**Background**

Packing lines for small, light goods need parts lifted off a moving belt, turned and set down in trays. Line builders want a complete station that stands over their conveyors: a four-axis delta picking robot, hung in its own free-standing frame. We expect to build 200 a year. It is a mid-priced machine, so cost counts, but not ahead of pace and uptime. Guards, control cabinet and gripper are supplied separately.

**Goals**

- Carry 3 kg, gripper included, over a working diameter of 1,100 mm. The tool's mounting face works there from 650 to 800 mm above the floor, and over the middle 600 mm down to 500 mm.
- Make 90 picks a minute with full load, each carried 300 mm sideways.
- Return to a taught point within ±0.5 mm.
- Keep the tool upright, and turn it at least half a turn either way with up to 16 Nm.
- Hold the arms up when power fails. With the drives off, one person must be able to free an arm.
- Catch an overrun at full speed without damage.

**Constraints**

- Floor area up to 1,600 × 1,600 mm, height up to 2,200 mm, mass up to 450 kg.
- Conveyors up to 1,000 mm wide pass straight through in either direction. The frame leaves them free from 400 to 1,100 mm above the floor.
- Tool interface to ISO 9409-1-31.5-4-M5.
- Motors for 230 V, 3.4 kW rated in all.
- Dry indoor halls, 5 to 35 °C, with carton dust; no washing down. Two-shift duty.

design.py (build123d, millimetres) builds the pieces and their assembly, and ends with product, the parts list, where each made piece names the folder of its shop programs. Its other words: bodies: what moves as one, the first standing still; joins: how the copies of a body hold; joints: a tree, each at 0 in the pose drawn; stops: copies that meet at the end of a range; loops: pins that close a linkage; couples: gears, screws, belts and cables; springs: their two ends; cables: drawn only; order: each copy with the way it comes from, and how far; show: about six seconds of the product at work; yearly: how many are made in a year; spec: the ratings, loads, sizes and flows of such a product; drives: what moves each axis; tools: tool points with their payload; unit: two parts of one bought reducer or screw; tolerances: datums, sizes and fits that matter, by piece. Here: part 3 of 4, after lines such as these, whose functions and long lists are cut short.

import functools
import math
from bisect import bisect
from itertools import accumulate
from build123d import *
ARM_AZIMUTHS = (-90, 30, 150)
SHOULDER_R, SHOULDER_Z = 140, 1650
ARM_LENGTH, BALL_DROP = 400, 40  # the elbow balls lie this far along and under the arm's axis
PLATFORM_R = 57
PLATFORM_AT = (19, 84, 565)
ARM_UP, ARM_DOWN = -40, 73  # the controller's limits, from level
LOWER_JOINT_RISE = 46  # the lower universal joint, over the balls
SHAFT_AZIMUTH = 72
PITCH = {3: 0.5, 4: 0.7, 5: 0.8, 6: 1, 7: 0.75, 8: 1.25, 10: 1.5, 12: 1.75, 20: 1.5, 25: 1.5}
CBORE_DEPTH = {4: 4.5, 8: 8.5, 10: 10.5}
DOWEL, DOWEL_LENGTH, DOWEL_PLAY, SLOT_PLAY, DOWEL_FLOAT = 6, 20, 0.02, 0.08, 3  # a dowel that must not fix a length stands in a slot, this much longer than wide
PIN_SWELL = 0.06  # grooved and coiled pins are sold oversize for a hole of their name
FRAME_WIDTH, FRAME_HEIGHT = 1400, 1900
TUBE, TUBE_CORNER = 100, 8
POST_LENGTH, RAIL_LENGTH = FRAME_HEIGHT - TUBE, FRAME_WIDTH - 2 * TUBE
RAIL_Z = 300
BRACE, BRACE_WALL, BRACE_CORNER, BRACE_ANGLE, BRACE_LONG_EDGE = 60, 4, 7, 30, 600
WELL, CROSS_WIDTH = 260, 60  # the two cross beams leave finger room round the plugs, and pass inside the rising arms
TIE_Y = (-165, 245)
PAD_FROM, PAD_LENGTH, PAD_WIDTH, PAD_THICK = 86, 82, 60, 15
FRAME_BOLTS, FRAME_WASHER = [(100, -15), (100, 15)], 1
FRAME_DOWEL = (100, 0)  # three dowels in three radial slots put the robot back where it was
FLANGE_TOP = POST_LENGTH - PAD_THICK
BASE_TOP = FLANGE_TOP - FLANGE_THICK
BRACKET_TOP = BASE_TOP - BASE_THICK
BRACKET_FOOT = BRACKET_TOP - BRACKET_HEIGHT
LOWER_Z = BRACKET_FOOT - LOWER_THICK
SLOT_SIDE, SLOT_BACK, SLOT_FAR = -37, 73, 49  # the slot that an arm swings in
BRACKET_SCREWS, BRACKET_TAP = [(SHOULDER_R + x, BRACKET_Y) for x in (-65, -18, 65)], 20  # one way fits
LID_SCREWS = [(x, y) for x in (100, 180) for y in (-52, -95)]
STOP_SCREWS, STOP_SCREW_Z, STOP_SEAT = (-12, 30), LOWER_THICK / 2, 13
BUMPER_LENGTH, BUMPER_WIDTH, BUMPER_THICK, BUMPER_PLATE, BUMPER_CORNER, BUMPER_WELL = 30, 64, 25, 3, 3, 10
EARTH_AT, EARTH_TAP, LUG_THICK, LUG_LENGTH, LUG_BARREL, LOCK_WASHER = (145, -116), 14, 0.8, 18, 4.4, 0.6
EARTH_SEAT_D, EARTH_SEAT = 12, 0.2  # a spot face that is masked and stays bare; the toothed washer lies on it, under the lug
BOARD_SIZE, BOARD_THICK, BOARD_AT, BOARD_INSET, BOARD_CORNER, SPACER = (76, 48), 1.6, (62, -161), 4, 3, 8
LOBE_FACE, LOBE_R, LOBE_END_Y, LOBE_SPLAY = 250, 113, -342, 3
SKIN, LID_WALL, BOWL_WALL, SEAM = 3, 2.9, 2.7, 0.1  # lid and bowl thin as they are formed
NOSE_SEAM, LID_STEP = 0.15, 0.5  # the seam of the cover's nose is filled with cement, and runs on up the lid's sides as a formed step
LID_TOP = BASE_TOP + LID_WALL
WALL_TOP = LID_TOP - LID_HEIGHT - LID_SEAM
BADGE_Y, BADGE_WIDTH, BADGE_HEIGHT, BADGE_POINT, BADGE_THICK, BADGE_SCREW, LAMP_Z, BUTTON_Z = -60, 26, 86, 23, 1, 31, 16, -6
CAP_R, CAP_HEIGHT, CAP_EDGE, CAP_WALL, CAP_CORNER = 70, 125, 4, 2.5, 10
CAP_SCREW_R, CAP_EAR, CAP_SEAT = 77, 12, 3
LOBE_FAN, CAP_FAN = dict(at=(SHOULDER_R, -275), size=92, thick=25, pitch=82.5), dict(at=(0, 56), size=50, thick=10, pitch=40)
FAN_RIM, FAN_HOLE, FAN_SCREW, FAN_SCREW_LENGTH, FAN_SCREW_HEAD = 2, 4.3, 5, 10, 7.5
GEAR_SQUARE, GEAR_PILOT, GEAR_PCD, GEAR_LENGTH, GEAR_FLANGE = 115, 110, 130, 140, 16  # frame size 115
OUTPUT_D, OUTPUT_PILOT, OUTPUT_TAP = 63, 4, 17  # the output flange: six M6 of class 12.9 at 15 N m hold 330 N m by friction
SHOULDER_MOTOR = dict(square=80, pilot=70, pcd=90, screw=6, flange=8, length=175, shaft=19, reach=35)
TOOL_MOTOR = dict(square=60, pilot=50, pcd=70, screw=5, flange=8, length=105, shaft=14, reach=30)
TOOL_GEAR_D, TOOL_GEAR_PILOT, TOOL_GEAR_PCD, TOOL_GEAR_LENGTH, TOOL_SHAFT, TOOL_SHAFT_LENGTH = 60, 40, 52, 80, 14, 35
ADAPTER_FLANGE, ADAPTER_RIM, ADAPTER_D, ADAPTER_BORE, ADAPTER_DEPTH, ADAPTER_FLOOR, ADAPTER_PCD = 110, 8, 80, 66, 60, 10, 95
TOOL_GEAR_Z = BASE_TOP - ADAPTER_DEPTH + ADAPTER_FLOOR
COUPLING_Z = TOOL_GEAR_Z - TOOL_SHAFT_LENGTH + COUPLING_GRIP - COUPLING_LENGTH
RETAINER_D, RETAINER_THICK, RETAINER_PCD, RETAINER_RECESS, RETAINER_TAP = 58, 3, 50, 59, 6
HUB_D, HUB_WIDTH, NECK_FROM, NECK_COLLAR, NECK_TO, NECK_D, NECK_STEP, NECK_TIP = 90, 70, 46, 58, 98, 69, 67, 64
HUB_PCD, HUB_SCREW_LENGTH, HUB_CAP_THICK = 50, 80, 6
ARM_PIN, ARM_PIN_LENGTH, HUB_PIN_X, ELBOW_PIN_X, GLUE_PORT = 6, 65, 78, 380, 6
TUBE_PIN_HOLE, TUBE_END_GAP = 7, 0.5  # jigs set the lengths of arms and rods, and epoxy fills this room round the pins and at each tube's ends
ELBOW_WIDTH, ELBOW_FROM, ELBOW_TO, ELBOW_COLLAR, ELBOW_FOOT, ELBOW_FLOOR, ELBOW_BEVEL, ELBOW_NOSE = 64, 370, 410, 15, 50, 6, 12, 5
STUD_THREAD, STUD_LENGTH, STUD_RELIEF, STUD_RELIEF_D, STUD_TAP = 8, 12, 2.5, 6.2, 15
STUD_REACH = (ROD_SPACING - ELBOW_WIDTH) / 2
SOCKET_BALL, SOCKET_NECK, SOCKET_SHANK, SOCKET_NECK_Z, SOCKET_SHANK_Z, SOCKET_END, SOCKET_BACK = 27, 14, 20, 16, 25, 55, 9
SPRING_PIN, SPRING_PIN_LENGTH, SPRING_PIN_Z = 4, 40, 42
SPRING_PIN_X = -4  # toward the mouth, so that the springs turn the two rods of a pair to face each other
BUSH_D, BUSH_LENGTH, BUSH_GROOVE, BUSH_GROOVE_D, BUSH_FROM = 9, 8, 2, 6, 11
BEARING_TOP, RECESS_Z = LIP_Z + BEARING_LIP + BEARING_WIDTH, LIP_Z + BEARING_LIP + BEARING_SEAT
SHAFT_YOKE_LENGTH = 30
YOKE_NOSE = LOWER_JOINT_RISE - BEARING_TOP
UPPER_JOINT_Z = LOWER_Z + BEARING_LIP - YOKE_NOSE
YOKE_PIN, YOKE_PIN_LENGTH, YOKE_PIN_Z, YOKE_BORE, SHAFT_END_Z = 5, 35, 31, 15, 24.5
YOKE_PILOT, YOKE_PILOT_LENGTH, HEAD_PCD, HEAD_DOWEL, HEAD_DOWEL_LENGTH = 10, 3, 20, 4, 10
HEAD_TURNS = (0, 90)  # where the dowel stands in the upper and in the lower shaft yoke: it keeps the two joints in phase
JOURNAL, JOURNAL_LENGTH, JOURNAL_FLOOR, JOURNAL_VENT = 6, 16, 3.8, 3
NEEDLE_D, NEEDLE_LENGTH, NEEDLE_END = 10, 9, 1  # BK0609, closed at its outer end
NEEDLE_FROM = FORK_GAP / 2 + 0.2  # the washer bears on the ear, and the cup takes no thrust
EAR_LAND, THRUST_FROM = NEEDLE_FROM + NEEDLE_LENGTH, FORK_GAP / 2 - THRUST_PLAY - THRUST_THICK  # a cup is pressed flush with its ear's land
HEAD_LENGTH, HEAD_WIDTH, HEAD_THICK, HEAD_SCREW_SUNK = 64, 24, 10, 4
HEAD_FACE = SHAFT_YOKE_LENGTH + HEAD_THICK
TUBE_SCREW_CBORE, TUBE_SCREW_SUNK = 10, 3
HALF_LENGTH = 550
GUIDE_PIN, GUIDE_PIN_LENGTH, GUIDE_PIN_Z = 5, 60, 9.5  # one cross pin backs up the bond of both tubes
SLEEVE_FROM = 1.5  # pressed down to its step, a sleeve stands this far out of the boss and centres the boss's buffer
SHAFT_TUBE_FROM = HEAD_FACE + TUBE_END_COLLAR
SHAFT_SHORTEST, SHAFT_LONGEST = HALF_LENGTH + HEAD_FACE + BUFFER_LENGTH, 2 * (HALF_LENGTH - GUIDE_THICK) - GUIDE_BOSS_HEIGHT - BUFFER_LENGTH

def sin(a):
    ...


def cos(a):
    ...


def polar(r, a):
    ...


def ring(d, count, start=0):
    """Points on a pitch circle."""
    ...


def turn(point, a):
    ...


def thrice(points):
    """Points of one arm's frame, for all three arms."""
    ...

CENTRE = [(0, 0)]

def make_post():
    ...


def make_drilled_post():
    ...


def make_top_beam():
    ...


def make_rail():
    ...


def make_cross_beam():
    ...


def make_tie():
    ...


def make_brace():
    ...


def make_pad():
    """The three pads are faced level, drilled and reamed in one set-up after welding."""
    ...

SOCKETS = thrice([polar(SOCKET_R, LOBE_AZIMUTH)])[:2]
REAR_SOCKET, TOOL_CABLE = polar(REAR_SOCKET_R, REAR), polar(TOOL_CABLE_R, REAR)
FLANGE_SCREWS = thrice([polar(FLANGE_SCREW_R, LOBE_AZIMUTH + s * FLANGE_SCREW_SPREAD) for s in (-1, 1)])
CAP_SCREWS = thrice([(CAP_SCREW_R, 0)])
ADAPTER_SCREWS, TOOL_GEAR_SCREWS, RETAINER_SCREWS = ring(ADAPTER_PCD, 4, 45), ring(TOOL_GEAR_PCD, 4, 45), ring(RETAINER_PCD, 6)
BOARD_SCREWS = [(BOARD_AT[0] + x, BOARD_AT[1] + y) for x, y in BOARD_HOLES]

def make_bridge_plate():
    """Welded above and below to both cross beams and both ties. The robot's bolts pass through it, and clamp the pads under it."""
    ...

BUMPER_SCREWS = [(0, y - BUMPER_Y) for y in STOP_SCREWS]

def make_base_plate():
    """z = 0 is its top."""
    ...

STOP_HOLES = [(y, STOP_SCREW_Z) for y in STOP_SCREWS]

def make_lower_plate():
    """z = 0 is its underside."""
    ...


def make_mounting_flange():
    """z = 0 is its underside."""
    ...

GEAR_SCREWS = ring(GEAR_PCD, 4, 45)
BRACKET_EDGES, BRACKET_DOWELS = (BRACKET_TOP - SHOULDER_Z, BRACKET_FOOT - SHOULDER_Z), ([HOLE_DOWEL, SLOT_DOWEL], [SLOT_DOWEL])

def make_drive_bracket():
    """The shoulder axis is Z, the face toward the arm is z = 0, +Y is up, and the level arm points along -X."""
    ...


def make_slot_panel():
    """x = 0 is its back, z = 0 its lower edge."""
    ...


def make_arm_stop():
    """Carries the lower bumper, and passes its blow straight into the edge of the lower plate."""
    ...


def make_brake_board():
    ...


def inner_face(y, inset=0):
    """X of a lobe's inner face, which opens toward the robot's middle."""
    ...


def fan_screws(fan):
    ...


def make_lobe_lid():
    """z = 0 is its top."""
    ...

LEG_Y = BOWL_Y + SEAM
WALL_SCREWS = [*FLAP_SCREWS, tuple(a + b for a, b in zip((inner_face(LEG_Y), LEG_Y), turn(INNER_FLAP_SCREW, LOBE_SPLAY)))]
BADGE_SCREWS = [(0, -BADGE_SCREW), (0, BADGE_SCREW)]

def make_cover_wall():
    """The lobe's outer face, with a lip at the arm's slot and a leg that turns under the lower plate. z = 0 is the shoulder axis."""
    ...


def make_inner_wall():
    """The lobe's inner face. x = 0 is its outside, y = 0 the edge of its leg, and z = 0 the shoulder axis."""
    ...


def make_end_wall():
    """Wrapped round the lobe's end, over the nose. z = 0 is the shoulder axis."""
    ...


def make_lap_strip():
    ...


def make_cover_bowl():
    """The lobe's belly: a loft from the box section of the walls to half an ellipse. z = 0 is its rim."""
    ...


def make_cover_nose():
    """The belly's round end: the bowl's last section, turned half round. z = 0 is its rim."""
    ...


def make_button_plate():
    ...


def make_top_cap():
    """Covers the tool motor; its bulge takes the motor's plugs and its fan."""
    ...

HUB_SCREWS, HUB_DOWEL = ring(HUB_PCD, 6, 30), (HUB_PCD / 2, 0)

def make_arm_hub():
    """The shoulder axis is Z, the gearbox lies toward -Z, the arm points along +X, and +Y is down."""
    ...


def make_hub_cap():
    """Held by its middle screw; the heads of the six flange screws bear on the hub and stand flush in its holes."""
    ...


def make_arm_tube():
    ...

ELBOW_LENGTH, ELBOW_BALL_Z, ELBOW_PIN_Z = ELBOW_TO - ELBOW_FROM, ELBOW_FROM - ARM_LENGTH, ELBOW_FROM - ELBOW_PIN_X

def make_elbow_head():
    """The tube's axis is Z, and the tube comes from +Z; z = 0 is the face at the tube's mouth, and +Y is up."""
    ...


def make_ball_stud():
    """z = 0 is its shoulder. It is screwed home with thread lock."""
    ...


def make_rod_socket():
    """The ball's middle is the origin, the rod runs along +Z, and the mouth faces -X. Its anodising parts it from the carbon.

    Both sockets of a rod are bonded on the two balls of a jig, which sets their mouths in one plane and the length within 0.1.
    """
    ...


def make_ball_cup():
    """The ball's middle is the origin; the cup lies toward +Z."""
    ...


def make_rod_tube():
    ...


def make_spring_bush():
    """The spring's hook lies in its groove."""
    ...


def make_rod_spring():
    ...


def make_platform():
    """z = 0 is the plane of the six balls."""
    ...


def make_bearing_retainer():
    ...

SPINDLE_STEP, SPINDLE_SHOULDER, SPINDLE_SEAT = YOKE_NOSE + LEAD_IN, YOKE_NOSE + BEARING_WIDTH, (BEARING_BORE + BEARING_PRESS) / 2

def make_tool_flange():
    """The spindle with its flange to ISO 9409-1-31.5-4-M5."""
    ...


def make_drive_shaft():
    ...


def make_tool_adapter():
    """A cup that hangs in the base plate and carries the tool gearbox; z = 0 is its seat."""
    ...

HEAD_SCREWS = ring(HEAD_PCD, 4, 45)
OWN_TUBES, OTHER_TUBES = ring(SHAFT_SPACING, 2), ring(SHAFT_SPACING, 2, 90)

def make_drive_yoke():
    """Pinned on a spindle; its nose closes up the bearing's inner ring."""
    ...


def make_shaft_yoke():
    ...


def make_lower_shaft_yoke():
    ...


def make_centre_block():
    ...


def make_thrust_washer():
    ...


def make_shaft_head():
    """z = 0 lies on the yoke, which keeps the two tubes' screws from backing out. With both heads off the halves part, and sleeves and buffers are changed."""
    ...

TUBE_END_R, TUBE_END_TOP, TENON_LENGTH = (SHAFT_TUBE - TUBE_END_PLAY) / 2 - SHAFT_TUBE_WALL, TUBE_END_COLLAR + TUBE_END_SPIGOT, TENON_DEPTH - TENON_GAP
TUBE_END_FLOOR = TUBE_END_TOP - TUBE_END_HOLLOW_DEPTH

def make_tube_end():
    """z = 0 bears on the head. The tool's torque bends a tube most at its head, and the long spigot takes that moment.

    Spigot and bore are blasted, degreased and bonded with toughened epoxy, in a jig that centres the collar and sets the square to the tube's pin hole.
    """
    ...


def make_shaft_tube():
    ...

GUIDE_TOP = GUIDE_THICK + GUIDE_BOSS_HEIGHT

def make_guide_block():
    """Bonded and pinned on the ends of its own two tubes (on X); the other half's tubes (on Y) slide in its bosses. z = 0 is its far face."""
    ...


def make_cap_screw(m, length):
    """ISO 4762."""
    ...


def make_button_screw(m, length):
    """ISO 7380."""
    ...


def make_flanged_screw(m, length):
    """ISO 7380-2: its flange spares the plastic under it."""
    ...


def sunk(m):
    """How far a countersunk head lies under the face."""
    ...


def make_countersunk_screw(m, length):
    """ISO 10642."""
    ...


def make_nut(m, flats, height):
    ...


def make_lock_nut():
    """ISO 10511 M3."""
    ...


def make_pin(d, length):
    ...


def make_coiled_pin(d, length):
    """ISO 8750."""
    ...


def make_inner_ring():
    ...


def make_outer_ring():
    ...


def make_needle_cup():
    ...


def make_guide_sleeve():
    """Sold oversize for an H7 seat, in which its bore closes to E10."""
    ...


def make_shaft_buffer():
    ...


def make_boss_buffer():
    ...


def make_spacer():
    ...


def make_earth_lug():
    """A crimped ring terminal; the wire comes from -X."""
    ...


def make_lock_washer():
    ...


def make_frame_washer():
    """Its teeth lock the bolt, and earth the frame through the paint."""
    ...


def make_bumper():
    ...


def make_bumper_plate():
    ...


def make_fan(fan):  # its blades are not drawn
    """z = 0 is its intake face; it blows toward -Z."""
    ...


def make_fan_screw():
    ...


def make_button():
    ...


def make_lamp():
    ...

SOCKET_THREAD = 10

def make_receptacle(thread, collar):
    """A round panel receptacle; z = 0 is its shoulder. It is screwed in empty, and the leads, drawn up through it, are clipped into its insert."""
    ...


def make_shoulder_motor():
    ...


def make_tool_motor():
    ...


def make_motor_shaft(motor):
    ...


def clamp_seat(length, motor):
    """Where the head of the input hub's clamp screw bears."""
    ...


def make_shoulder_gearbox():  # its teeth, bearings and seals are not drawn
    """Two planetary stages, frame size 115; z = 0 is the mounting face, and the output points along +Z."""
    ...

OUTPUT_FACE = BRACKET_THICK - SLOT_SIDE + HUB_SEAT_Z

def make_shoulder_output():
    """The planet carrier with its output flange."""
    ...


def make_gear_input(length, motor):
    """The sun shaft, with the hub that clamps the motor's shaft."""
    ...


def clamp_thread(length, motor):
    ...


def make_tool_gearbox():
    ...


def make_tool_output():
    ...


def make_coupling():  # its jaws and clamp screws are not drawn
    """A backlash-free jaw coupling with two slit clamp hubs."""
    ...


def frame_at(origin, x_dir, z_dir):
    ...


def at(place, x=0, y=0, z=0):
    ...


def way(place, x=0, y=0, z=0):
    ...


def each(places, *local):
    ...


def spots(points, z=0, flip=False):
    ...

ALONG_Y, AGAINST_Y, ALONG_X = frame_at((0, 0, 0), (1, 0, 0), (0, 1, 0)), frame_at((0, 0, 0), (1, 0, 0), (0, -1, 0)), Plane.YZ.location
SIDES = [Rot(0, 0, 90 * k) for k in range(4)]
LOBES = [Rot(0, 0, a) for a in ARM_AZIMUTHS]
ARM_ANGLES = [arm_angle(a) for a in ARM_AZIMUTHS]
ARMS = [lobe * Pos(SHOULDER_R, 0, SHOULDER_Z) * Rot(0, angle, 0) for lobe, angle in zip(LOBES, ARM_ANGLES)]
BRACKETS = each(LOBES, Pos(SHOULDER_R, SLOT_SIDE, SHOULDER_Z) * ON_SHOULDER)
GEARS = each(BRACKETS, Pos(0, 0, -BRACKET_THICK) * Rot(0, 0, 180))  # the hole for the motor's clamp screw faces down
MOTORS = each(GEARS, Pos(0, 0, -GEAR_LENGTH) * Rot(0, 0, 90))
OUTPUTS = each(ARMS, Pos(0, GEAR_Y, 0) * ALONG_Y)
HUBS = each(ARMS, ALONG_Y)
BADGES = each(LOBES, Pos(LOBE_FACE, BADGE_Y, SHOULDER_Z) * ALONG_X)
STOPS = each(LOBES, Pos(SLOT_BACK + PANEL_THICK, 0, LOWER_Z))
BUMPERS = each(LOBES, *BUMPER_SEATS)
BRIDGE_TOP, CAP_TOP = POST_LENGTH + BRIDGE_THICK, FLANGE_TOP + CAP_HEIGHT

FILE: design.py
BOARD_Z, LUG_Z = BRACKET_TOP - SPACER, BRACKET_TOP + EARTH_SEAT - LOCK_WASHER
BOARD = Pos(*BOARD_AT, BOARD_Z) * Rot(180, 0, 0)
TOOL_GEAR = Pos(0, 0, TOOL_GEAR_Z) * Rot(0, 180, 0)
TOOL_SERVO = TOOL_GEAR * Pos(0, 0, -TOOL_GEAR_LENGTH)
CLAMP_SCREWS = [*each(GEARS, clamp_seat(GEAR_LENGTH, SHOULDER_MOTOR).location), TOOL_GEAR * clamp_seat(TOOL_GEAR_LENGTH, TOOL_MOTOR).location]
POST_XY, BEAM_Z = (FRAME_WIDTH - TUBE) / 2, FRAME_HEIGHT - TUBE / 2
BRACE_FOOT = POST_LENGTH - BRACE_LONG_EDGE * cos(BRACE_ANGLE) + BRACE / 2 / sin(BRACE_ANGLE)
BRACES = each(SIDES, *(frame_at((s * RAIL_LENGTH / 2, -POST_XY, BRACE_FOOT), (-s * cos(BRACE_ANGLE), 0, -sin(BRACE_ANGLE)), (-s * sin(BRACE_ANGLE), 0, cos(BRACE_ANGLE))) for s in (-1, 1)))

PLATFORM = Pos(*PLATFORM_AT)
STUD_SIDES = [Pos(0, -ELBOW_WIDTH / 2, 0) * AGAINST_Y, Pos(0, ELBOW_WIDTH / 2, 0) * ALONG_Y]
ELBOW_STUDS = each(each(ARMS, Pos(ARM_LENGTH, 0, -BALL_DROP)), *STUD_SIDES)
PLATFORM_STUDS = each([PLATFORM * lobe * Pos(PLATFORM_R, 0, 0) for lobe in LOBES], *STUD_SIDES)
ELBOW_BALLS, PLATFORM_BALLS = ([at(s, z=STUD_REACH) for s in studs] for studs in (ELBOW_STUDS, PLATFORM_STUDS))
ROD_WAYS = [(b - a).normalized() for a, b in zip(ELBOW_BALLS, PLATFORM_BALLS)]
ROD_BACKS = [w.cross(way(s, z=1)).cross(w) for w, s in zip(ROD_WAYS, ELBOW_STUDS)]
ROD_ENDS = [frame_at(ball, back, w * s) for a, b, w, back in zip(ELBOW_BALLS, PLATFORM_BALLS, ROD_WAYS, ROD_BACKS) for ball, s in ((a, 1), (b, -1))]
BUSH_PLACES = [Pos(SPRING_PIN_X, -BUSH_FROM, SPRING_PIN_Z) * AGAINST_Y, Pos(SPRING_PIN_X, BUSH_FROM, SPRING_PIN_Z) * ALONG_Y]
# For each spring: the two rods, and the middles of its two bushes.
SPRINGS = [(2 * k, 2 * k + 1, at(ROD_ENDS[4 * k + end] * BUSH_PLACES[s], z=BUSH_LENGTH / 2), at(ROD_ENDS[4 * k + 2 + end] * BUSH_PLACES[1 - s], z=BUSH_LENGTH / 2))
           for k in range(3) for end in (0, 1) for s in (0, 1)]

UPPER_JOINT, LOWER_JOINT = Vector(0, 0, UPPER_JOINT_Z), at(PLATFORM, z=LOWER_JOINT_RISE)
SHAFT_LENGTH, SHAFT_WAY = (LOWER_JOINT - UPPER_JOINT).length, (LOWER_JOINT - UPPER_JOINT).normalized()
DRIVE_PINS = Vector(*polar(1, SHAFT_AZIMUTH - 90), 0)
SHAFT_PINS = SHAFT_WAY.cross(DRIVE_PINS).normalized()
DRIVE_YOKES = [frame_at(UPPER_JOINT, DRIVE_PINS, (0, 0, 1)), frame_at(LOWER_JOINT, DRIVE_PINS, (0, 0, -1))]
SHAFT_YOKES = [frame_at(UPPER_JOINT, SHAFT_PINS, SHAFT_WAY), frame_at(LOWER_JOINT, SHAFT_PINS, -SHAFT_WAY)]  # in phase
HALVES = [yoke * Rot(0, 0, a) for yoke, a in zip(SHAFT_YOKES, HEAD_TURNS)]
BLOCKS = [frame_at(p, DRIVE_PINS, DRIVE_PINS.cross(SHAFT_PINS)) for p in (UPPER_JOINT, LOWER_JOINT)]
GUIDES = each(HALVES, Pos(0, 0, HALF_LENGTH) * Rot(180, 0, 0))
JOURNALS = each(BLOCKS, *(Rot(0, 0, a) * ALONG_X for a in (0, 180, 90, 270)))
BEARINGS = each(DRIVE_YOKES, Pos(0, 0, YOKE_NOSE))
RETAINERS = [Pos(0, 0, UPPER_JOINT_Z + SPINDLE_SHOULDER), PLATFORM * Pos(0, 0, BEARING_TOP)]


def copies(piece, places):
    return [place * piece for place in places]


if __name__ == "__main__":
    assembly = Compound(children=[
        *copies(make_post(), spots([(-POST_XY, -POST_XY), (-POST_XY, POST_XY)])),  # Post
        *copies(make_drilled_post(), spots([(POST_XY, -POST_XY), (POST_XY, POST_XY)])),  # Drilled post
        *copies(make_top_beam(), each(SIDES, frame_at((-POST_XY, -POST_XY, BEAM_Z), (0, -1, 0), (1, 0, 0)))),  # Top beam
        *copies(make_rail(), each(SIDES, Pos(-RAIL_LENGTH / 2, -POST_XY, RAIL_Z) * ALONG_X)),  # Rail
        *copies(make_cross_beam(), [Pos(s * (WELL + CROSS_WIDTH) / 2, -RAIL_LENGTH / 2, BEAM_Z) * ALONG_Y for s in (-1, 1)]),  # Cross beam
        *copies(make_tie(), [Pos(-WELL / 2, y, BEAM_Z) * ALONG_X for y in TIE_Y]),  # Tie
        *copies(make_brace(), BRACES),  # Brace
        Pos(0, 0, POST_LENGTH) * make_bridge_plate(),  # Bridge plate-1
        *copies(make_pad(), each(LOBES, Pos(PAD_FROM, 0, POST_LENGTH))),  # Pad
        *copies(make_pin(DOWEL, DOWEL_LENGTH), spots(thrice([FRAME_DOWEL]), FLANGE_TOP - DOWEL_LENGTH / 2)),  # Frame dowel
        *copies(make_frame_washer(), spots(thrice(FRAME_BOLTS), BRIDGE_TOP)),  # Frame lock washer
        *copies(make_cap_screw(12, 50), spots(thrice(FRAME_BOLTS), BRIDGE_TOP + FRAME_WASHER)),  # Frame bolt
        Pos(0, 0, BASE_TOP) * make_mounting_flange(),  # Mounting flange-1
        *copies(make_cap_screw(8, 30), spots(FLANGE_SCREWS, FLANGE_TOP - CBORE_DEPTH[8]) + spots(thrice(BRACKET_SCREWS), BASE_TOP - CBORE_DEPTH[8])),  # Base screw
        Pos(0, 0, BASE_TOP) * make_base_plate(),  # Base plate-1
        *copies(make_drive_bracket(), BRACKETS),  # Drive bracket
        *copies(make_pin(DOWEL, DOWEL_LENGTH), each(LOBES, *spots(BRACKET_DOWELS[0], BRACKET_TOP - DOWEL_LENGTH / 2), *spots(BRACKET_DOWELS[1], BRACKET_FOOT - DOWEL_LENGTH / 2))),  # Bracket dowel
        Pos(0, 0, LOWER_Z) * make_lower_plate(),  # Lower plate-1
        *copies(make_cap_screw(8, 25), spots(thrice(BRACKET_SCREWS), LOWER_Z + CBORE_DEPTH[8], True)),  # Lower plate screw
        *copies(make_shoulder_gearbox(), GEARS),  # Shoulder gearbox
        *copies(make_shoulder_output(), OUTPUTS),  # Shoulder gearbox output
        *copies(make_gear_input(GEAR_LENGTH, SHOULDER_MOTOR), GEARS),  # Shoulder gearbox input
        *copies(make_cap_screw(8, 25), each(BRACKETS, *spots(GEAR_SCREWS, -CBORE_DEPTH[8]))),  # Gearbox screw
        *copies(make_shoulder_motor(), MOTORS),  # Shoulder motor
        *copies(make_motor_shaft(SHOULDER_MOTOR), MOTORS),  # Shoulder motor shaft
        *copies(make_cap_screw(6, 20), each(MOTORS, *spots(ring(SHOULDER_MOTOR["pcd"], 4, 45), -SHOULDER_MOTOR["flange"], True))),  # Motor screw
        *copies(make_pin(DOWEL, DOWEL_LENGTH), each(OUTPUTS, Pos(*HUB_DOWEL, OUTPUT_FACE - DOWEL_LENGTH / 2))),  # Hub dowel
        *copies(make_slot_panel(), each(LOBES, Pos(SLOT_BACK, 0, LOWER_Z))),  # Slot panel
        *copies(make_arm_stop(), STOPS),  # Arm stop
        *copies(make_cap_screw(6, 30), each(each(STOPS, ALONG_X), *spots(STOP_HOLES, STOP_SEAT))),  # Stop screw
        *copies(make_bumper_plate(), BUMPERS),  # Bumper plate

        *copies(make_bumper(), each(BUMPERS, Pos(0, 0, BUMPER_PLATE))),  # Stop bumper
        *copies(make_button_screw(5, 12), each(BUMPERS, *spots(BUMPER_SCREWS, BUMPER_PLATE))),  # Bumper screw with thread lock
        *copies(make_brake_board(), each(LOBES, BOARD)),  # Brake board
        *copies(make_spacer(), each(LOBES, *spots(BOARD_SCREWS, BOARD_Z))),  # Board spacer
        *copies(make_button_screw(3, 16), each(LOBES, *spots(BOARD_SCREWS, BOARD_Z - BOARD_THICK, True))),  # Board screw
        *copies(make_lock_washer(), each(LOBES, *spots([EARTH_AT], LUG_Z))),  # Toothed lock washer
        *copies(make_earth_lug(), each(LOBES, *spots([EARTH_AT], LUG_Z, True))),  # Earth lug
        *copies(make_button_screw(5, 12), each(LOBES, *spots([EARTH_AT], LUG_Z - LUG_THICK, True))),  # Earth screw
        *copies(make_receptacle(20, 26), spots(SOCKETS, FLANGE_TOP)),  # Shoulder receptacle
        Pos(*REAR_SOCKET, FLANGE_TOP) * make_receptacle(25, 35),  # Rear receptacle-1
        *copies(make_lobe_lid(), each(LOBES, Pos(0, 0, LID_TOP))),  # Lobe lid
        *copies(make_fan(LOBE_FAN), each(LOBES, Pos(*LOBE_FAN["at"], LID_TOP - LID_WALL))),  # Lobe fan
        Pos(*CAP_FAN["at"], CAP_TOP - CAP_WALL) * make_fan(CAP_FAN),  # Cap fan-1
        *copies(make_fan_screw(), each(LOBES, *spots(fan_screws(LOBE_FAN), LID_TOP)) + spots(fan_screws(CAP_FAN), CAP_TOP)),  # Fan screw
        *copies(make_cover_wall(), each(LOBES, Pos(0, 0, SHOULDER_Z))),  # Cover wall
        *copies(make_inner_wall(), each(LOBES, Pos(inner_face(LEG_Y), LEG_Y, SHOULDER_Z) * Rot(0, 0, LOBE_SPLAY))),  # Inner wall
        *copies(make_end_wall(), each(LOBES, Pos(0, 0, SHOULDER_Z))),  # End wall
        *copies(make_cover_bowl(), each(LOBES, Pos(0, 0, SHOULDER_Z))),  # Cover bowl
        *copies(make_cover_nose(), each(LOBES, Pos(0, -NOSE_SEAM, SHOULDER_Z))),  # Cover nose
        *copies(make_lap_strip(), each(LOBES, Pos(0, 0, SHOULDER_Z), Pos(0, 0, WALL_TOP))),  # Lap strip
        *copies(make_flanged_screw(5, 12), each(LOBES, *spots(LID_SCREWS, LID_TOP), *spots(WALL_SCREWS, LOWER_Z - SKIN, True))),  # Cover screw
        *copies(make_button_plate(), BADGES),  # Button plate
        *copies(make_button(), each(BADGES, Pos(0, BUTTON_Z, BADGE_THICK))),  # Brake release button
        *copies(make_nut(7, 10, 1.8), each(BADGES, Pos(0, BUTTON_Z, BADGE_THICK))),  # Button nut
        *copies(make_lamp(), each(BADGES, Pos(0, LAMP_Z, -SKIN - 1))),  # Brake lamp
        *copies(make_button_screw(3, 10), each(BADGES, *spots(BADGE_SCREWS, BADGE_THICK))),  # Plate screw
        *copies(make_lock_nut(), each(BADGES, *spots(BADGE_SCREWS, -SKIN, True))),  # Plate nut
        Pos(0, 0, FLANGE_TOP) * make_top_cap(),  # Top cap-1
        *copies(make_flanged_screw(4, 12), spots(CAP_SCREWS, FLANGE_TOP + CAP_SEAT)),  # Top cap screw
        Pos(0, 0, BASE_TOP) * make_tool_adapter(),  # Tool adapter-1
        TOOL_GEAR * make_tool_gearbox(),  # Tool gearbox-1
        TOOL_GEAR * make_tool_output(),  # Tool gearbox output-1
        TOOL_GEAR * make_gear_input(TOOL_GEAR_LENGTH, TOOL_MOTOR),  # Tool gearbox input-1
        TOOL_SERVO * make_tool_motor(),  # Tool motor-1
        TOOL_SERVO * make_motor_shaft(TOOL_MOTOR),  # Tool motor shaft-1
        *copies(make_cap_screw(5, 20), spots(TOOL_GEAR_SCREWS, BASE_TOP - ADAPTER_DEPTH, True) + spots(ADAPTER_SCREWS, BASE_TOP + ADAPTER_RIM)
                + each([TOOL_SERVO], *spots(ring(TOOL_MOTOR["pcd"], 4, 45), -TOOL_MOTOR["flange"], True))),  # Tool drive screw
        *copies(make_cap_screw(5, 16), CLAMP_SCREWS),  # Hub clamp screw with thread lock
        Pos(0, 0, COUPLING_Z) * make_coupling(),  # Coupling-1
        DRIVE_YOKES[0] * make_drive_shaft(),  # Drive shaft-1
        *copies(make_inner_ring(), BEARINGS),  # Bearing inner ring
        *copies(make_outer_ring(), BEARINGS),  # Bearing outer ring
        *copies(make_bearing_retainer(), RETAINERS),  # Bearing retainer
        *copies(make_button_screw(3, 8), each(RETAINERS, *spots(RETAINER_SCREWS, RETAINER_THICK))),  # Retainer screw with thread lock
        *copies(make_arm_hub(), HUBS),  # Arm hub
        *copies(make_hub_cap(), each(HUBS, Pos(0, 0, HUB_WIDTH / 2))),  # Hub cap
        *copies(make_countersunk_screw(6, 30), each(HUBS, Pos(0, 0, HUB_WIDTH / 2 + HUB_CAP_THICK - sunk(6)))),  # Hub cap screw with thread lock
        *copies(make_cap_screw(6, HUB_SCREW_LENGTH), each(HUBS, *spots(HUB_SCREWS, HUB_WIDTH / 2))),  # Hub screw with thread lock
        *copies(make_arm_tube(), ARMS),  # Arm tube
        *copies(make_elbow_head(), each(ARMS, frame_at((ELBOW_FROM, 0, 0), (0, -1, 0), (-1, 0, 0)))),  # Elbow head
        *copies(make_pin(ARM_PIN, ARM_PIN_LENGTH), each(ARMS, Pos(HUB_PIN_X, 0, -ARM_PIN_LENGTH / 2))),  # Hub pin
        *copies(make_pin(ARM_PIN, ARM_PIN_LENGTH), each(ARMS, Pos(ELBOW_PIN_X, -ARM_PIN_LENGTH / 2, 0) * ALONG_Y)),  # Elbow pin
        *copies(make_ball_stud(), ELBOW_STUDS + PLATFORM_STUDS),  # Ball stud
        *copies(make_rod_socket(), ROD_ENDS),  # Rod socket
        *copies(make_ball_cup(), each(ROD_ENDS, ALONG_X)),  # Ball cup
        *copies(make_rod_tube(), each(ROD_ENDS[::2], Pos(0, 0, SOCKET_END + TUBE_END_GAP))),  # Rod tube
        *copies(make_pin(SPRING_PIN + PIN_SWELL, SPRING_PIN_LENGTH), each(ROD_ENDS, Pos(SPRING_PIN_X, -SPRING_PIN_LENGTH / 2, SPRING_PIN_Z) * ALONG_Y)),  # Spring pin
        *copies(make_spring_bush(), each(ROD_ENDS, *BUSH_PLACES)),  # Spring bush
        *copies(make_rod_spring(), [Plane(a, z_dir=b - a).location * Pos(0, 0, -BUSH_GROOVE_D / 2) for _, _, a, b in SPRINGS]),  # Rod spring
        PLATFORM * make_platform(),  # Platform-1
        DRIVE_YOKES[1] * make_tool_flange(),  # Tool flange-1
        *copies(make_drive_yoke(), DRIVE_YOKES),  # Drive yoke
        *copies(make_coiled_pin(YOKE_PIN, YOKE_PIN_LENGTH), each(DRIVE_YOKES, Pos(-YOKE_PIN_LENGTH / 2, 0, YOKE_PIN_Z) * ALONG_X)),  # Yoke pin
        *copies(make_centre_block(), BLOCKS),  # Centre block
        *copies(make_thrust_washer(), each(JOURNALS, Pos(0, 0, THRUST_FROM))),  # Thrust washer
        *copies(make_pin(JOURNAL, JOURNAL_LENGTH), each(JOURNALS, Pos(0, 0, JOURNAL_FLOOR))),  # Journal pin
        *copies(make_needle_cup(), each(JOURNALS, Pos(0, 0, NEEDLE_FROM))),  # Needle bearing
        SHAFT_YOKES[0] * make_shaft_yoke(),  # Shaft yoke-1
        SHAFT_YOKES[1] * make_lower_shaft_yoke(),  # Lower shaft yoke-1
        *copies(make_pin(HEAD_DOWEL, HEAD_DOWEL_LENGTH), each(HALVES, Pos(HEAD_PCD / 2, 0, SHAFT_YOKE_LENGTH - HEAD_DOWEL_LENGTH / 2))),  # Head dowel
        *copies(make_shaft_head(), each(HALVES, Pos(0, 0, SHAFT_YOKE_LENGTH))),  # Shaft head
        *copies(make_cap_screw(4, 12), each(HALVES, *spots(HEAD_SCREWS, HEAD_FACE - HEAD_SCREW_SUNK))),  # Head screw with thread lock
        *copies(make_shaft_tube(), each(HALVES, *spots(OWN_TUBES, SHAFT_TUBE_FROM))),  # Shaft tube
        *copies(make_tube_end(), each(HALVES, *spots(OWN_TUBES, HEAD_FACE))),  # Tube end
        *copies(make_button_screw(5, 12), each(HALVES, *spots(OWN_TUBES, SHAFT_YOKE_LENGTH + TUBE_SCREW_SUNK, True))),  # Tube screw with thread lock
        *copies(make_shaft_buffer(), each(HALVES, *spots(OWN_TUBES, HEAD_FACE))),  # Shaft buffer
        *copies(make_boss_buffer(), each(GUIDES, *spots(OTHER_TUBES, GUIDE_TOP))),  # Boss buffer
        *copies(make_guide_block(), GUIDES),  # Guide block
        *copies(make_guide_sleeve(), each(GUIDES, *spots(OTHER_TUBES, SLEEVE_FROM))),  # Guide sleeve
        *copies(make_coiled_pin(GUIDE_PIN, GUIDE_PIN_LENGTH), each(GUIDES, Pos(-GUIDE_PIN_LENGTH / 2, 0, GUIDE_PIN_Z) * ALONG_X)),  # Guide pin
    ])


# ================================================================ the product
TEAL = "#51a2a2 paint"
STEEL, AL, HARD_AL, STAINLESS = "mild steel S235", "aluminium 6061-T6", "aluminium 7075-T6", "stainless steel 303"
THREE, RODS = (1, 2, 3), range(1, 7)


def made(name, material, finish, folder=None, **more):
    return {name: {"folder": folder or name.lower().replace(" ", "_"), "material": material, "finish": finish, **more}}


def bought(name, what, **more):
    return {name: {"bought": what, **more}}


def names(piece, *numbers):
    return [f"{piece}-{n}" for n in numbers]


def share(piece, k, count):
    """The copies that belong to the k-th arm, rod or joint."""
    return names(piece, *range((k - 1) * count + 1, k * count + 1))


def thread(m, start, end, male=False):
    return {"male": male, "d": m, "pitch": PITCH[m], "from": list(start), "to": list(end)}


def threads(m, points, start, end):
    return [thread(m, (*p, start), (*p, end)) for p in points]


def xyz(v):
    return [round(c, 4) for c in v]


SHOULDER_GEARBOX = "planetary gearbox, frame size 115, two stages, 20:1, 3 arcmin, output flange 63 with six M6 on 50, lip seal, greased for life"
SHOULDER_SERVO = "AC servo motor 230 V 1000 W, 80 flange, 3000 rpm, 3.18 N m, peak 9.5 N m, with 24 V spring brake 3.2 N m and multi-turn absolute encoder"
TOOL_GEARBOX = "planetary gearbox, frame size 60, one stage, 10:1, shaft 14, lip seal, greased for life"
TOOL_SERVO_NAME = "AC servo motor 230 V 400 W, 60 flange, 3000 rpm, 1.27 N m, peak 3.8 N m, with multi-turn absolute encoder"
SPINDLE_BEARING = "crossed roller bearing 25 x 41 x 8, one-piece rings, preloaded, sealed"
BUMPER = "buffer block of polyurethane, 90 Shore A, 64 x 30 x 25, bonded on a 3 mm steel plate with two holes"
PIECES = {
    **made("Post", STEEL, TEAL), **made("Drilled post", STEEL, TEAL), **made("Top beam", STEEL, TEAL), **made("Rail", STEEL, TEAL),
    **made("Cross beam", STEEL, TEAL), **made("Tie", STEEL, TEAL), **made("Brace", STEEL, TEAL), **made("Pad", STEEL, TEAL),
    **made("Mounting flange", AL, "aluminium"), **made("Base plate", AL, "#282529 anodised aluminium"), **made("Drive bracket", AL, "#8d88a3 anodised aluminium"),
    **made("Lower plate", AL, "#3a8654 anodised aluminium"), **made("Slot panel", "aluminium 5052-H32", "#c81f0b paint"), **made("Arm stop", "aluminium 6063-T6", "#c81f0b paint"),
    **made("Brake board", "FR4", "green"), **made("Lobe lid", "ABS", "#c81414 plastic"), **made("Cover wall", "ABS", "#cfcccb plastic"), **made("Cover bowl", "ABS", "#cfcccb plastic"),
    **made("Lap strip", "ABS", "#cfcccb plastic"), **made("Button plate", "stainless steel 304", "stainless steel"), **made("Top cap", "ABS", "#d2a63c plastic"),
    **made("Tool adapter", AL, "aluminium"), **made("Drive shaft", STAINLESS, "stainless steel"), **made("Bearing retainer", "stainless steel 304", "stainless steel"),
    **made("Arm hub", HARD_AL, "#f5ee3c paint"), **made("Hub cap", AL, "#3d842b anodised aluminium"),
    **made("Elbow head", HARD_AL, "#0e03c7 anodised aluminium", threads=[thread(STUD_THREAD, (s * ELBOW_WIDTH / 2, -BALL_DROP, ELBOW_BALL_Z), (s * (ELBOW_WIDTH / 2 - STUD_TAP), -BALL_DROP, ELBOW_BALL_Z)) for s in (-1, 1)]),
    **made("Ball stud", "stainless steel 420", "stainless steel", threads=[thread(STUD_THREAD, (0, 0, -STUD_RELIEF), (0, 0, -STUD_LENGTH), True)]),
    **made("Rod socket", HARD_AL, "anodised aluminium"), **made("Ball cup", "acetal (POM)", "#a5c828 plastic"), **made("Spring bush", "acetal (POM)", "black plastic"),
    **made("Rod spring", "stainless steel 304", "stainless steel"),
    **made("Platform", HARD_AL, "#a8a39e anodised aluminium", threads=[thread(STUD_THREAD, (*turn((PLATFORM_R, s * ELBOW_WIDTH / 2), a), 0), (*turn((PLATFORM_R, s * (ELBOW_WIDTH / 2 - STUD_TAP)), a), 0)) for a in ARM_AZIMUTHS for s in (-1, 1)]),
    **made("Tool flange", STAINLESS, "stainless steel"), **made("Drive yoke", HARD_AL, "#3cb464 anodised aluminium"), **made("Shaft yoke", HARD_AL, "#3cb464 anodised aluminium"),
    **made("Centre block", HARD_AL, "anodised aluminium"), **made("Shaft head", HARD_AL, "anodised aluminium"), **made("Shaft tube", "stainless steel 304", "#b9b9d2 stainless steel"),
    **made("Guide block", AL, "#b9b9d2 anodised aluminium"), **made("Lower shaft yoke", HARD_AL, "#3cb464 anodised aluminium"),
    **made("Inner wall", "ABS", "#cfcccb plastic"), **made("Cover nose", "ABS", "#cfcccb plastic"), **made("Thrust washer", "acetal (POM)", "black plastic"),
    **made("End wall", "ABS", "#cfcccb plastic"), **made("Bridge plate", STEEL, TEAL),
    **made("Tube end", "stainless steel 304", "#b9b9d2 stainless steel", threads=threads(5, CENTRE, -TENON_LENGTH, TUBE_END_FLOOR)),
    **bought("Shoulder gearbox", SHOULDER_GEARBOX, finish="blackened steel", material="steel", grams=5200,
             threads=threads(8, GEAR_SCREWS, 0, -GEAR_FLANGE) + threads(6, ring(SHOULDER_MOTOR["pcd"], 4, 45), -GEAR_LENGTH, 16 - GEAR_LENGTH)),
    **bought("Shoulder gearbox output", SHOULDER_GEARBOX, finish="steel", material="steel", grams=2200, threads=threads(6, HUB_SCREWS, OUTPUT_FACE, OUTPUT_FACE - OUTPUT_TAP)),
    **bought("Shoulder gearbox input", SHOULDER_GEARBOX, finish="steel", material="steel", grams=300, threads=clamp_thread(GEAR_LENGTH, SHOULDER_MOTOR)),
    **bought("Shoulder motor", SHOULDER_SERVO, finish="black paint", material="aluminium", grams=3600), **bought("Shoulder motor shaft", SHOULDER_SERVO, finish="steel", material="steel", grams=350),
    **bought("Tool gearbox", TOOL_GEARBOX, finish="blackened steel", material="steel", grams=620,
             threads=threads(5, TOOL_GEAR_SCREWS, 0, -12) + threads(5, ring(TOOL_MOTOR["pcd"], 4, 45), -TOOL_GEAR_LENGTH, 14 - TOOL_GEAR_LENGTH)),
    **bought("Tool gearbox output", TOOL_GEARBOX, finish="steel", material="steel", grams=220), **bought("Tool gearbox input", TOOL_GEARBOX, finish="steel", material="steel", grams=140, threads=clamp_thread(TOOL_GEAR_LENGTH, TOOL_MOTOR)),
    **bought("Tool motor", TOOL_SERVO_NAME, finish="black paint", material="aluminium", grams=1130), **bought("Tool motor shaft", TOOL_SERVO_NAME, finish="steel", material="steel", grams=120),
    **bought("Coupling", "backlash-free jaw coupling size 19, 40 x 66, with two clamp hubs, bores 14, 21 N m", finish="aluminium", material="aluminium", grams=160),
    **bought("Arm tube", "carbon fibre tube 58 x 54, cut and drilled to order", finish="#141414 plastic", material="carbon fibre", grams=190),
    **bought("Rod tube", "carbon fibre tube 16 x 13, cut to order", finish="#3a383c plastic", material="carbon fibre", grams=89),
    **bought("Bearing inner ring", SPINDLE_BEARING, finish="steel", material="steel", grams=18), **bought("Bearing outer ring", SPINDLE_BEARING, finish="steel", material="steel", grams=32),
    **bought("Needle bearing", "drawn cup needle bearing with a closed end BK0609, 6 x 10 x 9, greased", finish="steel", material="steel", grams=2.6),
    **bought("Journal pin", "hardened and ground dowel pin ISO 8734 6 x 16", finish="steel", material="steel", grams=3.5),
    **bought("Guide sleeve", "self-lubricating sleeve bearing of PTFE-filled acetal, 16 x 18 x 25", finish="dark grey plastic", material="acetal (POM)", grams=2),
    **bought("Shaft buffer", "push-on buffer ring of dense cellular polyurethane for a 16 mm rod, 24 x 8", finish="#b9b9d2 rubber", material="rubber", grams=1.4),
    **bought("Boss buffer", "buffer ring of dense cellular polyurethane, 24 x 17.5 x 8", finish="#b9b9d2 rubber", material="rubber", grams=1),
    **bought("Stop bumper", BUMPER, finish="#c81f0b rubber", material="rubber", grams=53), **bought("Bumper plate", BUMPER, finish="#c81f0b paint", material="steel", grams=44),
    **bought("Lobe fan", "axial fan 92 x 92 x 25, 24 V 3 W, 85 m3/h, ball bearings, lead with JST XH plug", finish="black plastic", material="PBT-GF30", grams=100),
    **bought("Cap fan", "axial fan 50 x 50 x 10, 24 V 1.5 W, 20 m3/h, ball bearings, lead with JST XH plug", finish="black plastic", material="PBT-GF30", grams=20),
    **bought("Fan screw", "countersunk thread-forming fan screw 5 x 10", finish="blackened steel", material="steel", grams=1.3,
             threads=[{"male": True, "d": FAN_SCREW, "pitch": -1.6, "from": [0, 0, (FAN_SCREW - FAN_SCREW_HEAD) / 2], "to": [0, 0, -FAN_SCREW_LENGTH]}]),
    **bought("Shoulder receptacle", "M23 hybrid panel receptacle, keyed, 630 V 20 A, with signal contacts, clip-in insert, thread M20 x 1.5", finish="nickel", material="zinc", grams=45, threads=[thread(20, (0, 0, 0), (0, 0, -SOCKET_THREAD), True)]),
    **bought("Rear receptacle", "round hybrid panel receptacle for two motors, keyed, 630 V 20 A, with signal contacts, clip-in insert, thread M25 x 1.5", finish="nickel", material="zinc", grams=70, threads=[thread(25, (0, 0, 0), (0, 0, -SOCKET_THREAD), True)]),
    **bought("Earth lug", "crimp ring terminal for M5, 1.5 mm2", finish="tin", material="copper", grams=1), **bought("Earth screw", "ISO7380 M5x12"),
    **bought("Toothed lock washer", "toothed lock washer DIN 6798 A 5.3", finish="zinc steel", material="steel", grams=0.3),
    **bought("Board spacer", "nylon spacer 6 x 3.2 x 8", finish="white plastic", material="PA6", grams=0.2),
    **bought("Bumper screw with thread lock", "ISO7380 M5x12"), **bought("Tube screw with thread lock", "ISO7380 M5x12"), **bought("Brake lamp", "LED 5", finish="orange plastic"),
    **bought("Brake release button", "momentary push button switch 30 V 1 A, bushing M7 x 0.75", finish="black plastic", material="PA6", grams=2, threads=[thread(7, (0, 0, 3), (0, 0, -4), True)]),
    **bought("Button nut", "panel nut M7 x 0.75", finish="nickel", material="brass", grams=0.7, threads=threads(7, CENTRE, 0, 1.8)),
    **bought("Frame bolt", "ISO4762 M12x50"), **bought("Base screw", "ISO4762 M8x30"), **bought("Lower plate screw", "ISO4762 M8x25"), **bought("Gearbox screw", "ISO4762 M8x25"),
    **bought("Motor screw", "ISO4762 M6x20"), **bought("Stop screw", "ISO4762 M6x30"), **bought("Tool drive screw", "ISO4762 M5x20"),
    **bought("Top cap screw", "flanged button head screw ISO 7380-2 M4 x 12", finish="stainless steel", material="steel", grams=1.8, threads=[thread(4, (0, 0, 0), (0, 0, -12), True)]),
    **bought("Cover screw", "flanged button head screw ISO 7380-2 M5 x 12", finish="blackened steel", material="steel", grams=3, threads=[thread(5, (0, 0, 0), (0, 0, -12), True)]),
    **bought("Frame lock washer", "toothed lock washer DIN 6798 A 13", finish="zinc steel", material="steel", grams=1.6),
    **bought("Head screw with thread lock", "ISO4762 M4x12"), **bought("Hub clamp screw with thread lock", "ISO4762 M5x16"),
    **bought("Hub screw with thread lock", "ISO4762 M6x80", finish="blackened steel"), **bought("Hub cap screw with thread lock", "ISO10642 M6x30", finish="blackened steel"),
    **bought("Frame dowel", "ISO2338 6x20"), **bought("Hub dowel", "ISO2338 6x20"), **bought("Head dowel", "ISO2338 4x10"),
    **bought("Board screw", "ISO7380 M3x16"), **bought("Plate screw", "ISO7380 M3x10"), **bought("Retainer screw with thread lock", "ISO7380 M3x8"),
    **bought("Plate nut", "ISO10511 M3"), **bought("Bracket dowel", "ISO2338 6x20"), **bought("Hub pin", "ISO2338 6x65"),
    **bought("Elbow pin", "ISO2338 6x65"), **bought("Spring pin", "grooved pin ISO 8740 4 x 40, stainless", finish="stainless steel", material="steel", grams=3.9),
    **bought("Yoke pin", "coiled spring pin ISO 8750 5 x 35", finish="blackened steel", material="steel", grams=3.4),
    **bought("Guide pin", "coiled spring pin ISO 8750 5 x 60", finish="blackened steel", material="steel", grams=5.9),
}


SPINDLES, HEAD_YOKES = {1: "Drive shaft-1", 2: "Tool flange-1"}, {1: "Shaft yoke-1", 2: "Lower shaft yoke-1"}


def half_shaft(k):
    return [HEAD_YOKES[k], f"Head dowel-{k}", f"Shaft head-{k}", f"Guide block-{k}", *share("Head screw with thread lock", k, 4), *share("Shaft tube", k, 2), *share("Guide sleeve", k, 2),
            f"Guide pin-{k}", *(copy for piece in ("Tube end", "Tube screw with thread lock", "Shaft buffer", "Boss buffer") for copy in share(piece, k, 2)), *share("Needle bearing", 2 * k, 2)]


def spindle(k):
    return [f"Drive yoke-{k}", f"Yoke pin-{k}", f"Bearing inner ring-{k}", *share("Needle bearing", 2 * k - 1, 2)]


def cross(k):
    return [f"Centre block-{k}", *share("Journal pin", k, 4), *share("Thrust washer", k, 4)]


BODIES = {
    "base": ["Base plate-1"],
    **{f"arm {k}": [*(f"{p}-{k}" for p in ("Shoulder gearbox output", "Hub dowel", "Arm hub", "Hub cap", "Hub cap screw with thread lock", "Arm tube", "Elbow head", "Hub pin", "Elbow pin")),
                    *share("Hub screw with thread lock", k, 6), *share("Ball stud", k, 2)] for k in THREE},
    **{f"rotor {k}": [f"Shoulder motor shaft-{k}", f"Shoulder gearbox input-{k}", f"Hub clamp screw with thread lock-{k}"] for k in THREE},
    # Each spring hangs between the two rods of a pair, and is listed with the first
    **{f"rod {j}": [f"Rod tube-{j}", *share("Rod socket", j, 2), *share("Ball cup", j, 2), *share("Spring pin", j, 2), *share("Spring bush", j, 4), *share("Rod spring", (j + 1) // 2, 4)[:4 * (j % 2)]] for j in RODS},
    "platform": ["Platform-1", *share("Ball stud", 2, 6), "Bearing outer ring-2", "Bearing retainer-2", *share("Retainer screw with thread lock", 2, len(RETAINER_SCREWS))],
    "tool rotor": ["Tool motor shaft-1", "Tool gearbox input-1", "Hub clamp screw with thread lock-4"],
    "drive spindle": ["Drive shaft-1", "Tool gearbox output-1", "Coupling-1", *spindle(1)],
    "upper cross": cross(1),
    "upper half": half_shaft(1),
    "lower half": half_shaft(2),
    "lower cross": cross(2),
    "tool spindle": ["Tool flange-1", *spindle(2)],
}

CORNER_POSTS = ["Post-1", "Drilled post-1", "Drilled post-2", "Post-2"]
WELDS = [pair for k in range(4) for end in (0, 1) for post in [CORNER_POSTS[(k + end) % 4]] for brace in [f"Brace-{2 * k + end + 1}"]
         for pair in ([f"Top beam-{k + 1}", post], [f"Rail-{k + 1}", post], [brace, post], [brace, f"Top beam-{k + 1}"])]
WELDS += [[f"Top beam-{k + 1}", f"Top beam-{(k + 1) % 4 + 1}"] for k in range(4)]
WELDS += [[beam, other] for beam in names("Cross beam", 1, 2) for other in ("Top beam-1", "Top beam-3", "Tie-1", "Tie-2")]
WELDS += [["Pad-1", "Tie-1"], ["Pad-2", "Cross beam-2"], ["Pad-3", "Cross beam-1"]]
WELDS += [["Bridge plate-1", other] for other in (*names("Cross beam", 1, 2), *names("Tie", 1, 2), *names("Pad", *THREE))]
JOINS = [[*pair, "weld"] for pair in WELDS]  # MAG fillet and butt welds; their beads are not drawn
for k in THREE:
    JOINS += [[pin, f"Drive bracket-{k}", "press"] for pin in share("Bracket dowel", k, 3)]
    JOINS += [[block, plate, "glue"] for block, plate in zip(share("Stop bumper", k, 2), share("Bumper plate", k, 2))]
    JOINS += [[f"Frame dowel-{k}", f"Pad-{k}", "press"], [f"Hub dowel-{k}", f"Shoulder gearbox output-{k}", "press"]]
    JOINS += [[f"Shoulder motor shaft-{k}", f"Shoulder gearbox input-{k}", "clamp"], [f"Brake lamp-{k}", f"Cover wall-{k}", "glue"]]
    JOINS += [[strip, f"{panel}-{k}", "glue"] for strip in share("Lap strip", k, 2) for panel in ("Cover wall", "Inner wall", "End wall")] + [[f"Lap strip-{2 * k - 1}", f"Cover nose-{k}", "glue"]]
    JOINS += [[f"Cover bowl-{k}", other, "glue"] for other in (f"Lap strip-{2 * k - 1}", f"Cover wall-{k}", f"Inner wall-{k}", f"Cover nose-{k}")]
    JOINS += [[f"Arm tube-{k}", f"Arm hub-{k}", "glue"], [f"Arm tube-{k}", f"Elbow head-{k}", "glue"], [f"Hub pin-{k}", f"Arm hub-{k}", "press"], [f"Elbow pin-{k}", f"Elbow head-{k}", "press"]]
for n in range(1, 13):
    JOINS += [[f"Rod socket-{n}", f"Rod tube-{(n + 1) // 2}", "glue"], [f"Ball cup-{n}", f"Rod socket-{n}", "press"], [f"Spring pin-{n}", f"Rod socket-{n}", "press"]]
    JOINS += [[bush, f"Spring pin-{n}", "press"] for bush in share("Spring bush", n, 2)]
for k in (1, 2):
    JOINS += [[f"Yoke pin-{k}", piece, "press"] for piece in (f"Drive yoke-{k}", SPINDLES[k])] + [[f"Bearing inner ring-{k}", SPINDLES[k], "press"], [f"Head dowel-{k}", HEAD_YOKES[k], "press"]]
    JOINS += [[pin, f"Centre block-{k}", "press"] for pin in share("Journal pin", k, 4)]
    JOINS += [[cup, f"Drive yoke-{k}", "press"] for cup in share("Needle bearing", 2 * k - 1, 2)] + [[cup, HEAD_YOKES[k], "press"] for cup in share("Needle bearing", 2 * k, 2)]
    JOINS += [[tube, f"Guide block-{k}", "glue"] for tube in share("Shaft tube", k, 2)] + [[buffer, f"Guide block-{k}", "glue"] for buffer in share("Boss buffer", k, 2)]
    JOINS += [[end, tube, "glue"] for end, tube in zip(share("Tube end", k, 2), share("Shaft tube", k, 2))]
    JOINS += [[buffer, tube, "press"] for buffer, tube in zip(share("Shaft buffer", k, 2), share("Shaft tube", k, 2))]
    JOINS += [[f"Guide pin-{k}", piece, "press"] for piece in (f"Guide block-{k}", *share("Shaft tube", k, 2))]
    JOINS += [[sleeve, f"Guide block-{k}", "press"] for sleeve in share("Guide sleeve", k, 2)]
JOINS += [["Tool motor shaft-1", "Tool gearbox input-1", "clamp"], ["Coupling-1", "Tool gearbox output-1", "clamp"], ["Coupling-1", "Drive shaft-1", "clamp"]]


def joint(name, kind, on, moves, where, axis, **more):
    return {"name": name, "type": kind, "on": on, "moves": moves, "at": xyz(where), "axis": xyz(axis), **more}


Z, CARDAN = Vector(0, 0, 1), [-55, 55]
SWING = [-75, 75]

# The controller limits each shoulder to its range, and the three together to the envelope, also when they are jogged one by one.
# The envelope uses 26 degrees up to 71 down of a shoulder, and 608 to 1033 mm of the shaft. That leaves the shaft 10 mm above and 19 below before its buffers,
# which give 5 more; the drives stop the loaded platform from 2 m/s in 12. When all three arms overrun together, these buffers are met before the shoulders' bumpers.
JOINTS = [
    *(joint(f"shoulder {k}", "hinge", "base", f"arm {k}", arm.position, way(arm, y=1), range=[round(ARM_UP - angle, 1), round(ARM_DOWN - angle, 1)]) for k, arm, angle in zip(THREE, ARMS, ARM_ANGLES)),
    *(joint(f"motor {k}", "hinge", "base", f"rotor {k}", motor.position, way(motor, z=1)) for k, motor in zip(THREE, MOTORS)),
    *(joint(f"elbow {j}", "ball", f"arm {(j + 1) // 2}", f"rod {j}", ELBOW_BALLS[j - 1], ROD_WAYS[j - 1], range=SWING) for j in RODS),
    joint("wrist", "ball", "rod 1", "platform", PLATFORM_BALLS[0], ROD_WAYS[0], range=SWING),
    joint("tool", "hinge", "base", "drive spindle", UPPER_JOINT, Z),
    joint("tool motor", "hinge", "base", "tool rotor", TOOL_SERVO.position, Z),
    joint("upper drive pins", "hinge", "drive spindle", "upper cross", UPPER_JOINT, DRIVE_PINS, range=CARDAN),
    joint("upper shaft pins", "hinge", "upper cross", "upper half", UPPER_JOINT, SHAFT_PINS, range=CARDAN),
    joint("telescope", "slide", "upper half", "lower half", UPPER_JOINT, SHAFT_WAY, range=[round(SHAFT_SHORTEST - SHAFT_LENGTH, 2), round(SHAFT_LONGEST - SHAFT_LENGTH, 2)]),
    joint("lower shaft pins", "hinge", "lower half", "lower cross", LOWER_JOINT, SHAFT_PINS, range=CARDAN),
    joint("tool bearing", "hinge", "platform", "tool spindle", PLATFORM_AT, Z),
]
# The lower cross closes the loop at both of its needle bearings in the tool spindle's yoke.
LOOPS = [*({"type": "ball", "between": [f"rod {j}", "platform"], "at": xyz(PLATFORM_BALLS[j - 1]), "axis": xyz(ROD_WAYS[j - 1])} for j in RODS[1:]),
         *({"between": ["lower cross", "tool spindle"], "at": xyz(LOWER_JOINT + DRIVE_PINS * side * (NEEDLE_FROM + NEEDLE_LENGTH / 2)), "axis": xyz(DRIVE_PINS)} for side in (-1, 1))]


def put(what, come=None, travel=30):
    return {"put": [what] if isinstance(what, str) else what, **({"from": xyz(Vector(come).normalized()), "travel": travel} if come is not None else {})}


def group(name, *steps):
    return {"group": name, "steps": list(steps)}


def drive_steps(k):
    """Drive and arm are built on their bracket at the bench, where a driver reaches the hub's screws."""
    along, out, dowels = way(GEARS[k - 1], z=1), way(ARMS[k - 1], x=1), share("Bracket dowel", k, 3)
    return [group(f"drive {k}", put(f"Drive bracket-{k}"), put(dowels[:2], Z), put(dowels[2:], -Z),
                  put([f"Shoulder gearbox{p}-{k}" for p in ("", " output", " input")], -along, 100), put(share("Gearbox screw", k, 4), along, 70),
                  put([f"Shoulder motor-{k}", f"Shoulder motor shaft-{k}"], -along, 50), put(share("Motor screw", k, 4), -along, 200),
                  put(f"Hub clamp screw with thread lock-{k}", way(CLAMP_SCREWS[k - 1], z=1), 70), put(f"Hub dowel-{k}", along, 70),
                  group(f"upper arm {k}", put(f"Arm hub-{k}"), put(f"Arm tube-{k}", out, 60), put(f"Elbow head-{k}", out, 50), put(f"Hub pin-{k}", way(ARMS[k - 1], z=1), 80),
                        put(f"Elbow pin-{k}", along, 80), put(f"Ball stud-{2 * k - 1}", -along), put(f"Ball stud-{2 * k}", along)),
                  put(f"@upper arm {k}", along, 70), put(share("Hub screw with thread lock", k, 6), along, 90), put(f"Hub cap-{k}", along), put(f"Hub cap screw with thread lock-{k}", along, 40)),
            put(f"@drive {k}", -Z, 250), put(share("Base screw", k + 2, 3), Z, 40)]


def journal_steps(first, pins):
    """Two pins are pressed to their floors in a block through a yoke's ears, and their needle cups flush after them."""
    return [put(f"{piece}-{first + n}", pins * side) for piece in ("Journal pin", "Needle bearing") for n, side in ((0, 1), (1, -1))]


def spindle_steps(k, housing):
    """The bearing goes into its housing from above, under the retainer. The spindle is pressed in, and its universal joint is pinned on at the bench."""
    along, back, washers = way(HALVES[k - 1], z=1), way(DRIVE_YOKES[k - 1], z=1), share("Thrust washer", k, 4)
    return [put(housing), put([f"Bearing inner ring-{k}", f"Bearing outer ring-{k}"], Z), put(f"Bearing retainer-{k}", Z),
            put(share("Retainer screw with thread lock", k, len(RETAINER_SCREWS)), Z), put(SPINDLES[k], back, 60),
            group(f"joint {k}", put(HEAD_YOKES[k]), put(f"Head dowel-{k}", along),
                  group(f"cross {k}", put(f"Centre block-{k}"), *(put(washer, way(place, z=1)) for washer, place in zip(washers, JOURNALS[4 * k - 4:]))),
                  put(f"@cross {k}", -along, 40), *journal_steps(4 * k - 1, way(BLOCKS[k - 1], y=1)), put(f"Drive yoke-{k}", back, 40), *journal_steps(4 * k - 3, DRIVE_PINS)),
            put(f"@joint {k}", -back, 40), put(f"Yoke pin-{k}", DRIVE_PINS, 260)]


def bumper_steps(n):
    out = way(BUMPERS[n - 1], z=1)
    return [put([f"Bumper plate-{n}", f"Stop bumper-{n}"], out, 15), put(share("Bumper screw with thread lock", n, 2), out, 40)]


def panel_steps(k):
    return [put(f"Slot panel-{k}", -Z, 300), put(f"Arm stop-{k}", -Z, 100), put(share("Stop screw", k, 2), way(LOBES[k - 1], x=1), 45), *bumper_steps(2 * k)]


def fan_steps(n, cover, fan):
    return group(f"vented cover {n}", put(cover), put(fan, -Z, CAP_HEIGHT), put(share("Fan screw", n, 4), Z))


def cover_steps(k):
    out, screws = way(LOBES[k - 1], x=1), share("Cover screw", k, len(LID_SCREWS + WALL_SCREWS))
    return [fan_steps(k, f"Lobe lid-{k}", f"Lobe fan-{k}"), put(f"@vented cover {k}", way(LOBES[k - 1], y=-1), 220), put(screws[:len(LID_SCREWS)], Z),
            group(f"cover {k}", put(f"Cover wall-{k}"), put(share("Lap strip", k, 2), -out), put(f"Inner wall-{k}", -out), put(f"Cover bowl-{k}", -Z, 220),
                  *(put(f"{panel}-{k}", way(LOBES[k - 1], y=-1), 120) for panel in ("End wall", "Cover nose")), put(f"Button plate-{k}", out),
                  put(share("Plate screw", k, 2), out), put(share("Plate nut", k, 2), -out), put(f"Brake release button-{k}", -out), put(f"Button nut-{k}", out), put(f"Brake lamp-{k}", -out)),
            put(f"@cover {k}", -Z, 250), put(screws[len(LID_SCREWS):], -Z)]


def fork_steps(k):
    """A guide block with its sleeves, its buffers and its own two tubes, whose ends are bonded in first."""
    inward, tubes = way(GUIDES[k - 1], z=1), (2 * k - 1, 2 * k)
    return group(f"fork {k}", *(group(f"tube {n}", put(f"Shaft tube-{n}"), put(f"Tube end-{n}", inward, 50)) for n in tubes),
                 put(f"Guide block-{k}"), put(share("Guide sleeve", k, 2), inward, 40), put(share("Boss buffer", k, 2), inward), *(put(f"@tube {n}", inward, 40) for n in tubes),
                 put(f"Guide pin-{k}", way(GUIDES[k - 1], x=1), 70))


def head_steps(k):
    return [put(piece, way(HALVES[k - 1], z=-1)) for piece in (share("Shaft buffer", k, 2), f"Shaft head-{k}", share("Tube screw with thread lock", k, 2))]


def head_screw_step(k):
    """The screws come in sideways between the half's two tubes."""
    return {"put": share("Head screw with thread lock", k, 4), "path": [xyz(way(HALVES[k - 1], z=30)), xyz(way(HALVES[k - 1], y=120))]}


def rod_steps(j):
    along = ROD_WAYS[j - 1]
    ends = [group(f"rod end {n}", put(f"Rod socket-{n}"), put(f"Ball cup-{n}", way(ROD_ENDS[n - 1], x=-1)), put(f"Spring pin-{n}", way(ROD_ENDS[n - 1], y=1), 50),
                  put(f"Spring bush-{2 * n - 1}", way(ROD_ENDS[n - 1], y=-1)), put(f"Spring bush-{2 * n}", way(ROD_ENDS[n - 1], y=1))) for n in (2 * j - 1, 2 * j)]
    return [group(f"forearm {j}", put(f"Rod tube-{j}"), ends[0], put(f"@rod end {2 * j - 1}", -along), ends[1], put(f"@rod end {2 * j}", along)), put(f"@forearm {j}", ROD_BACKS[j - 1], 14)]
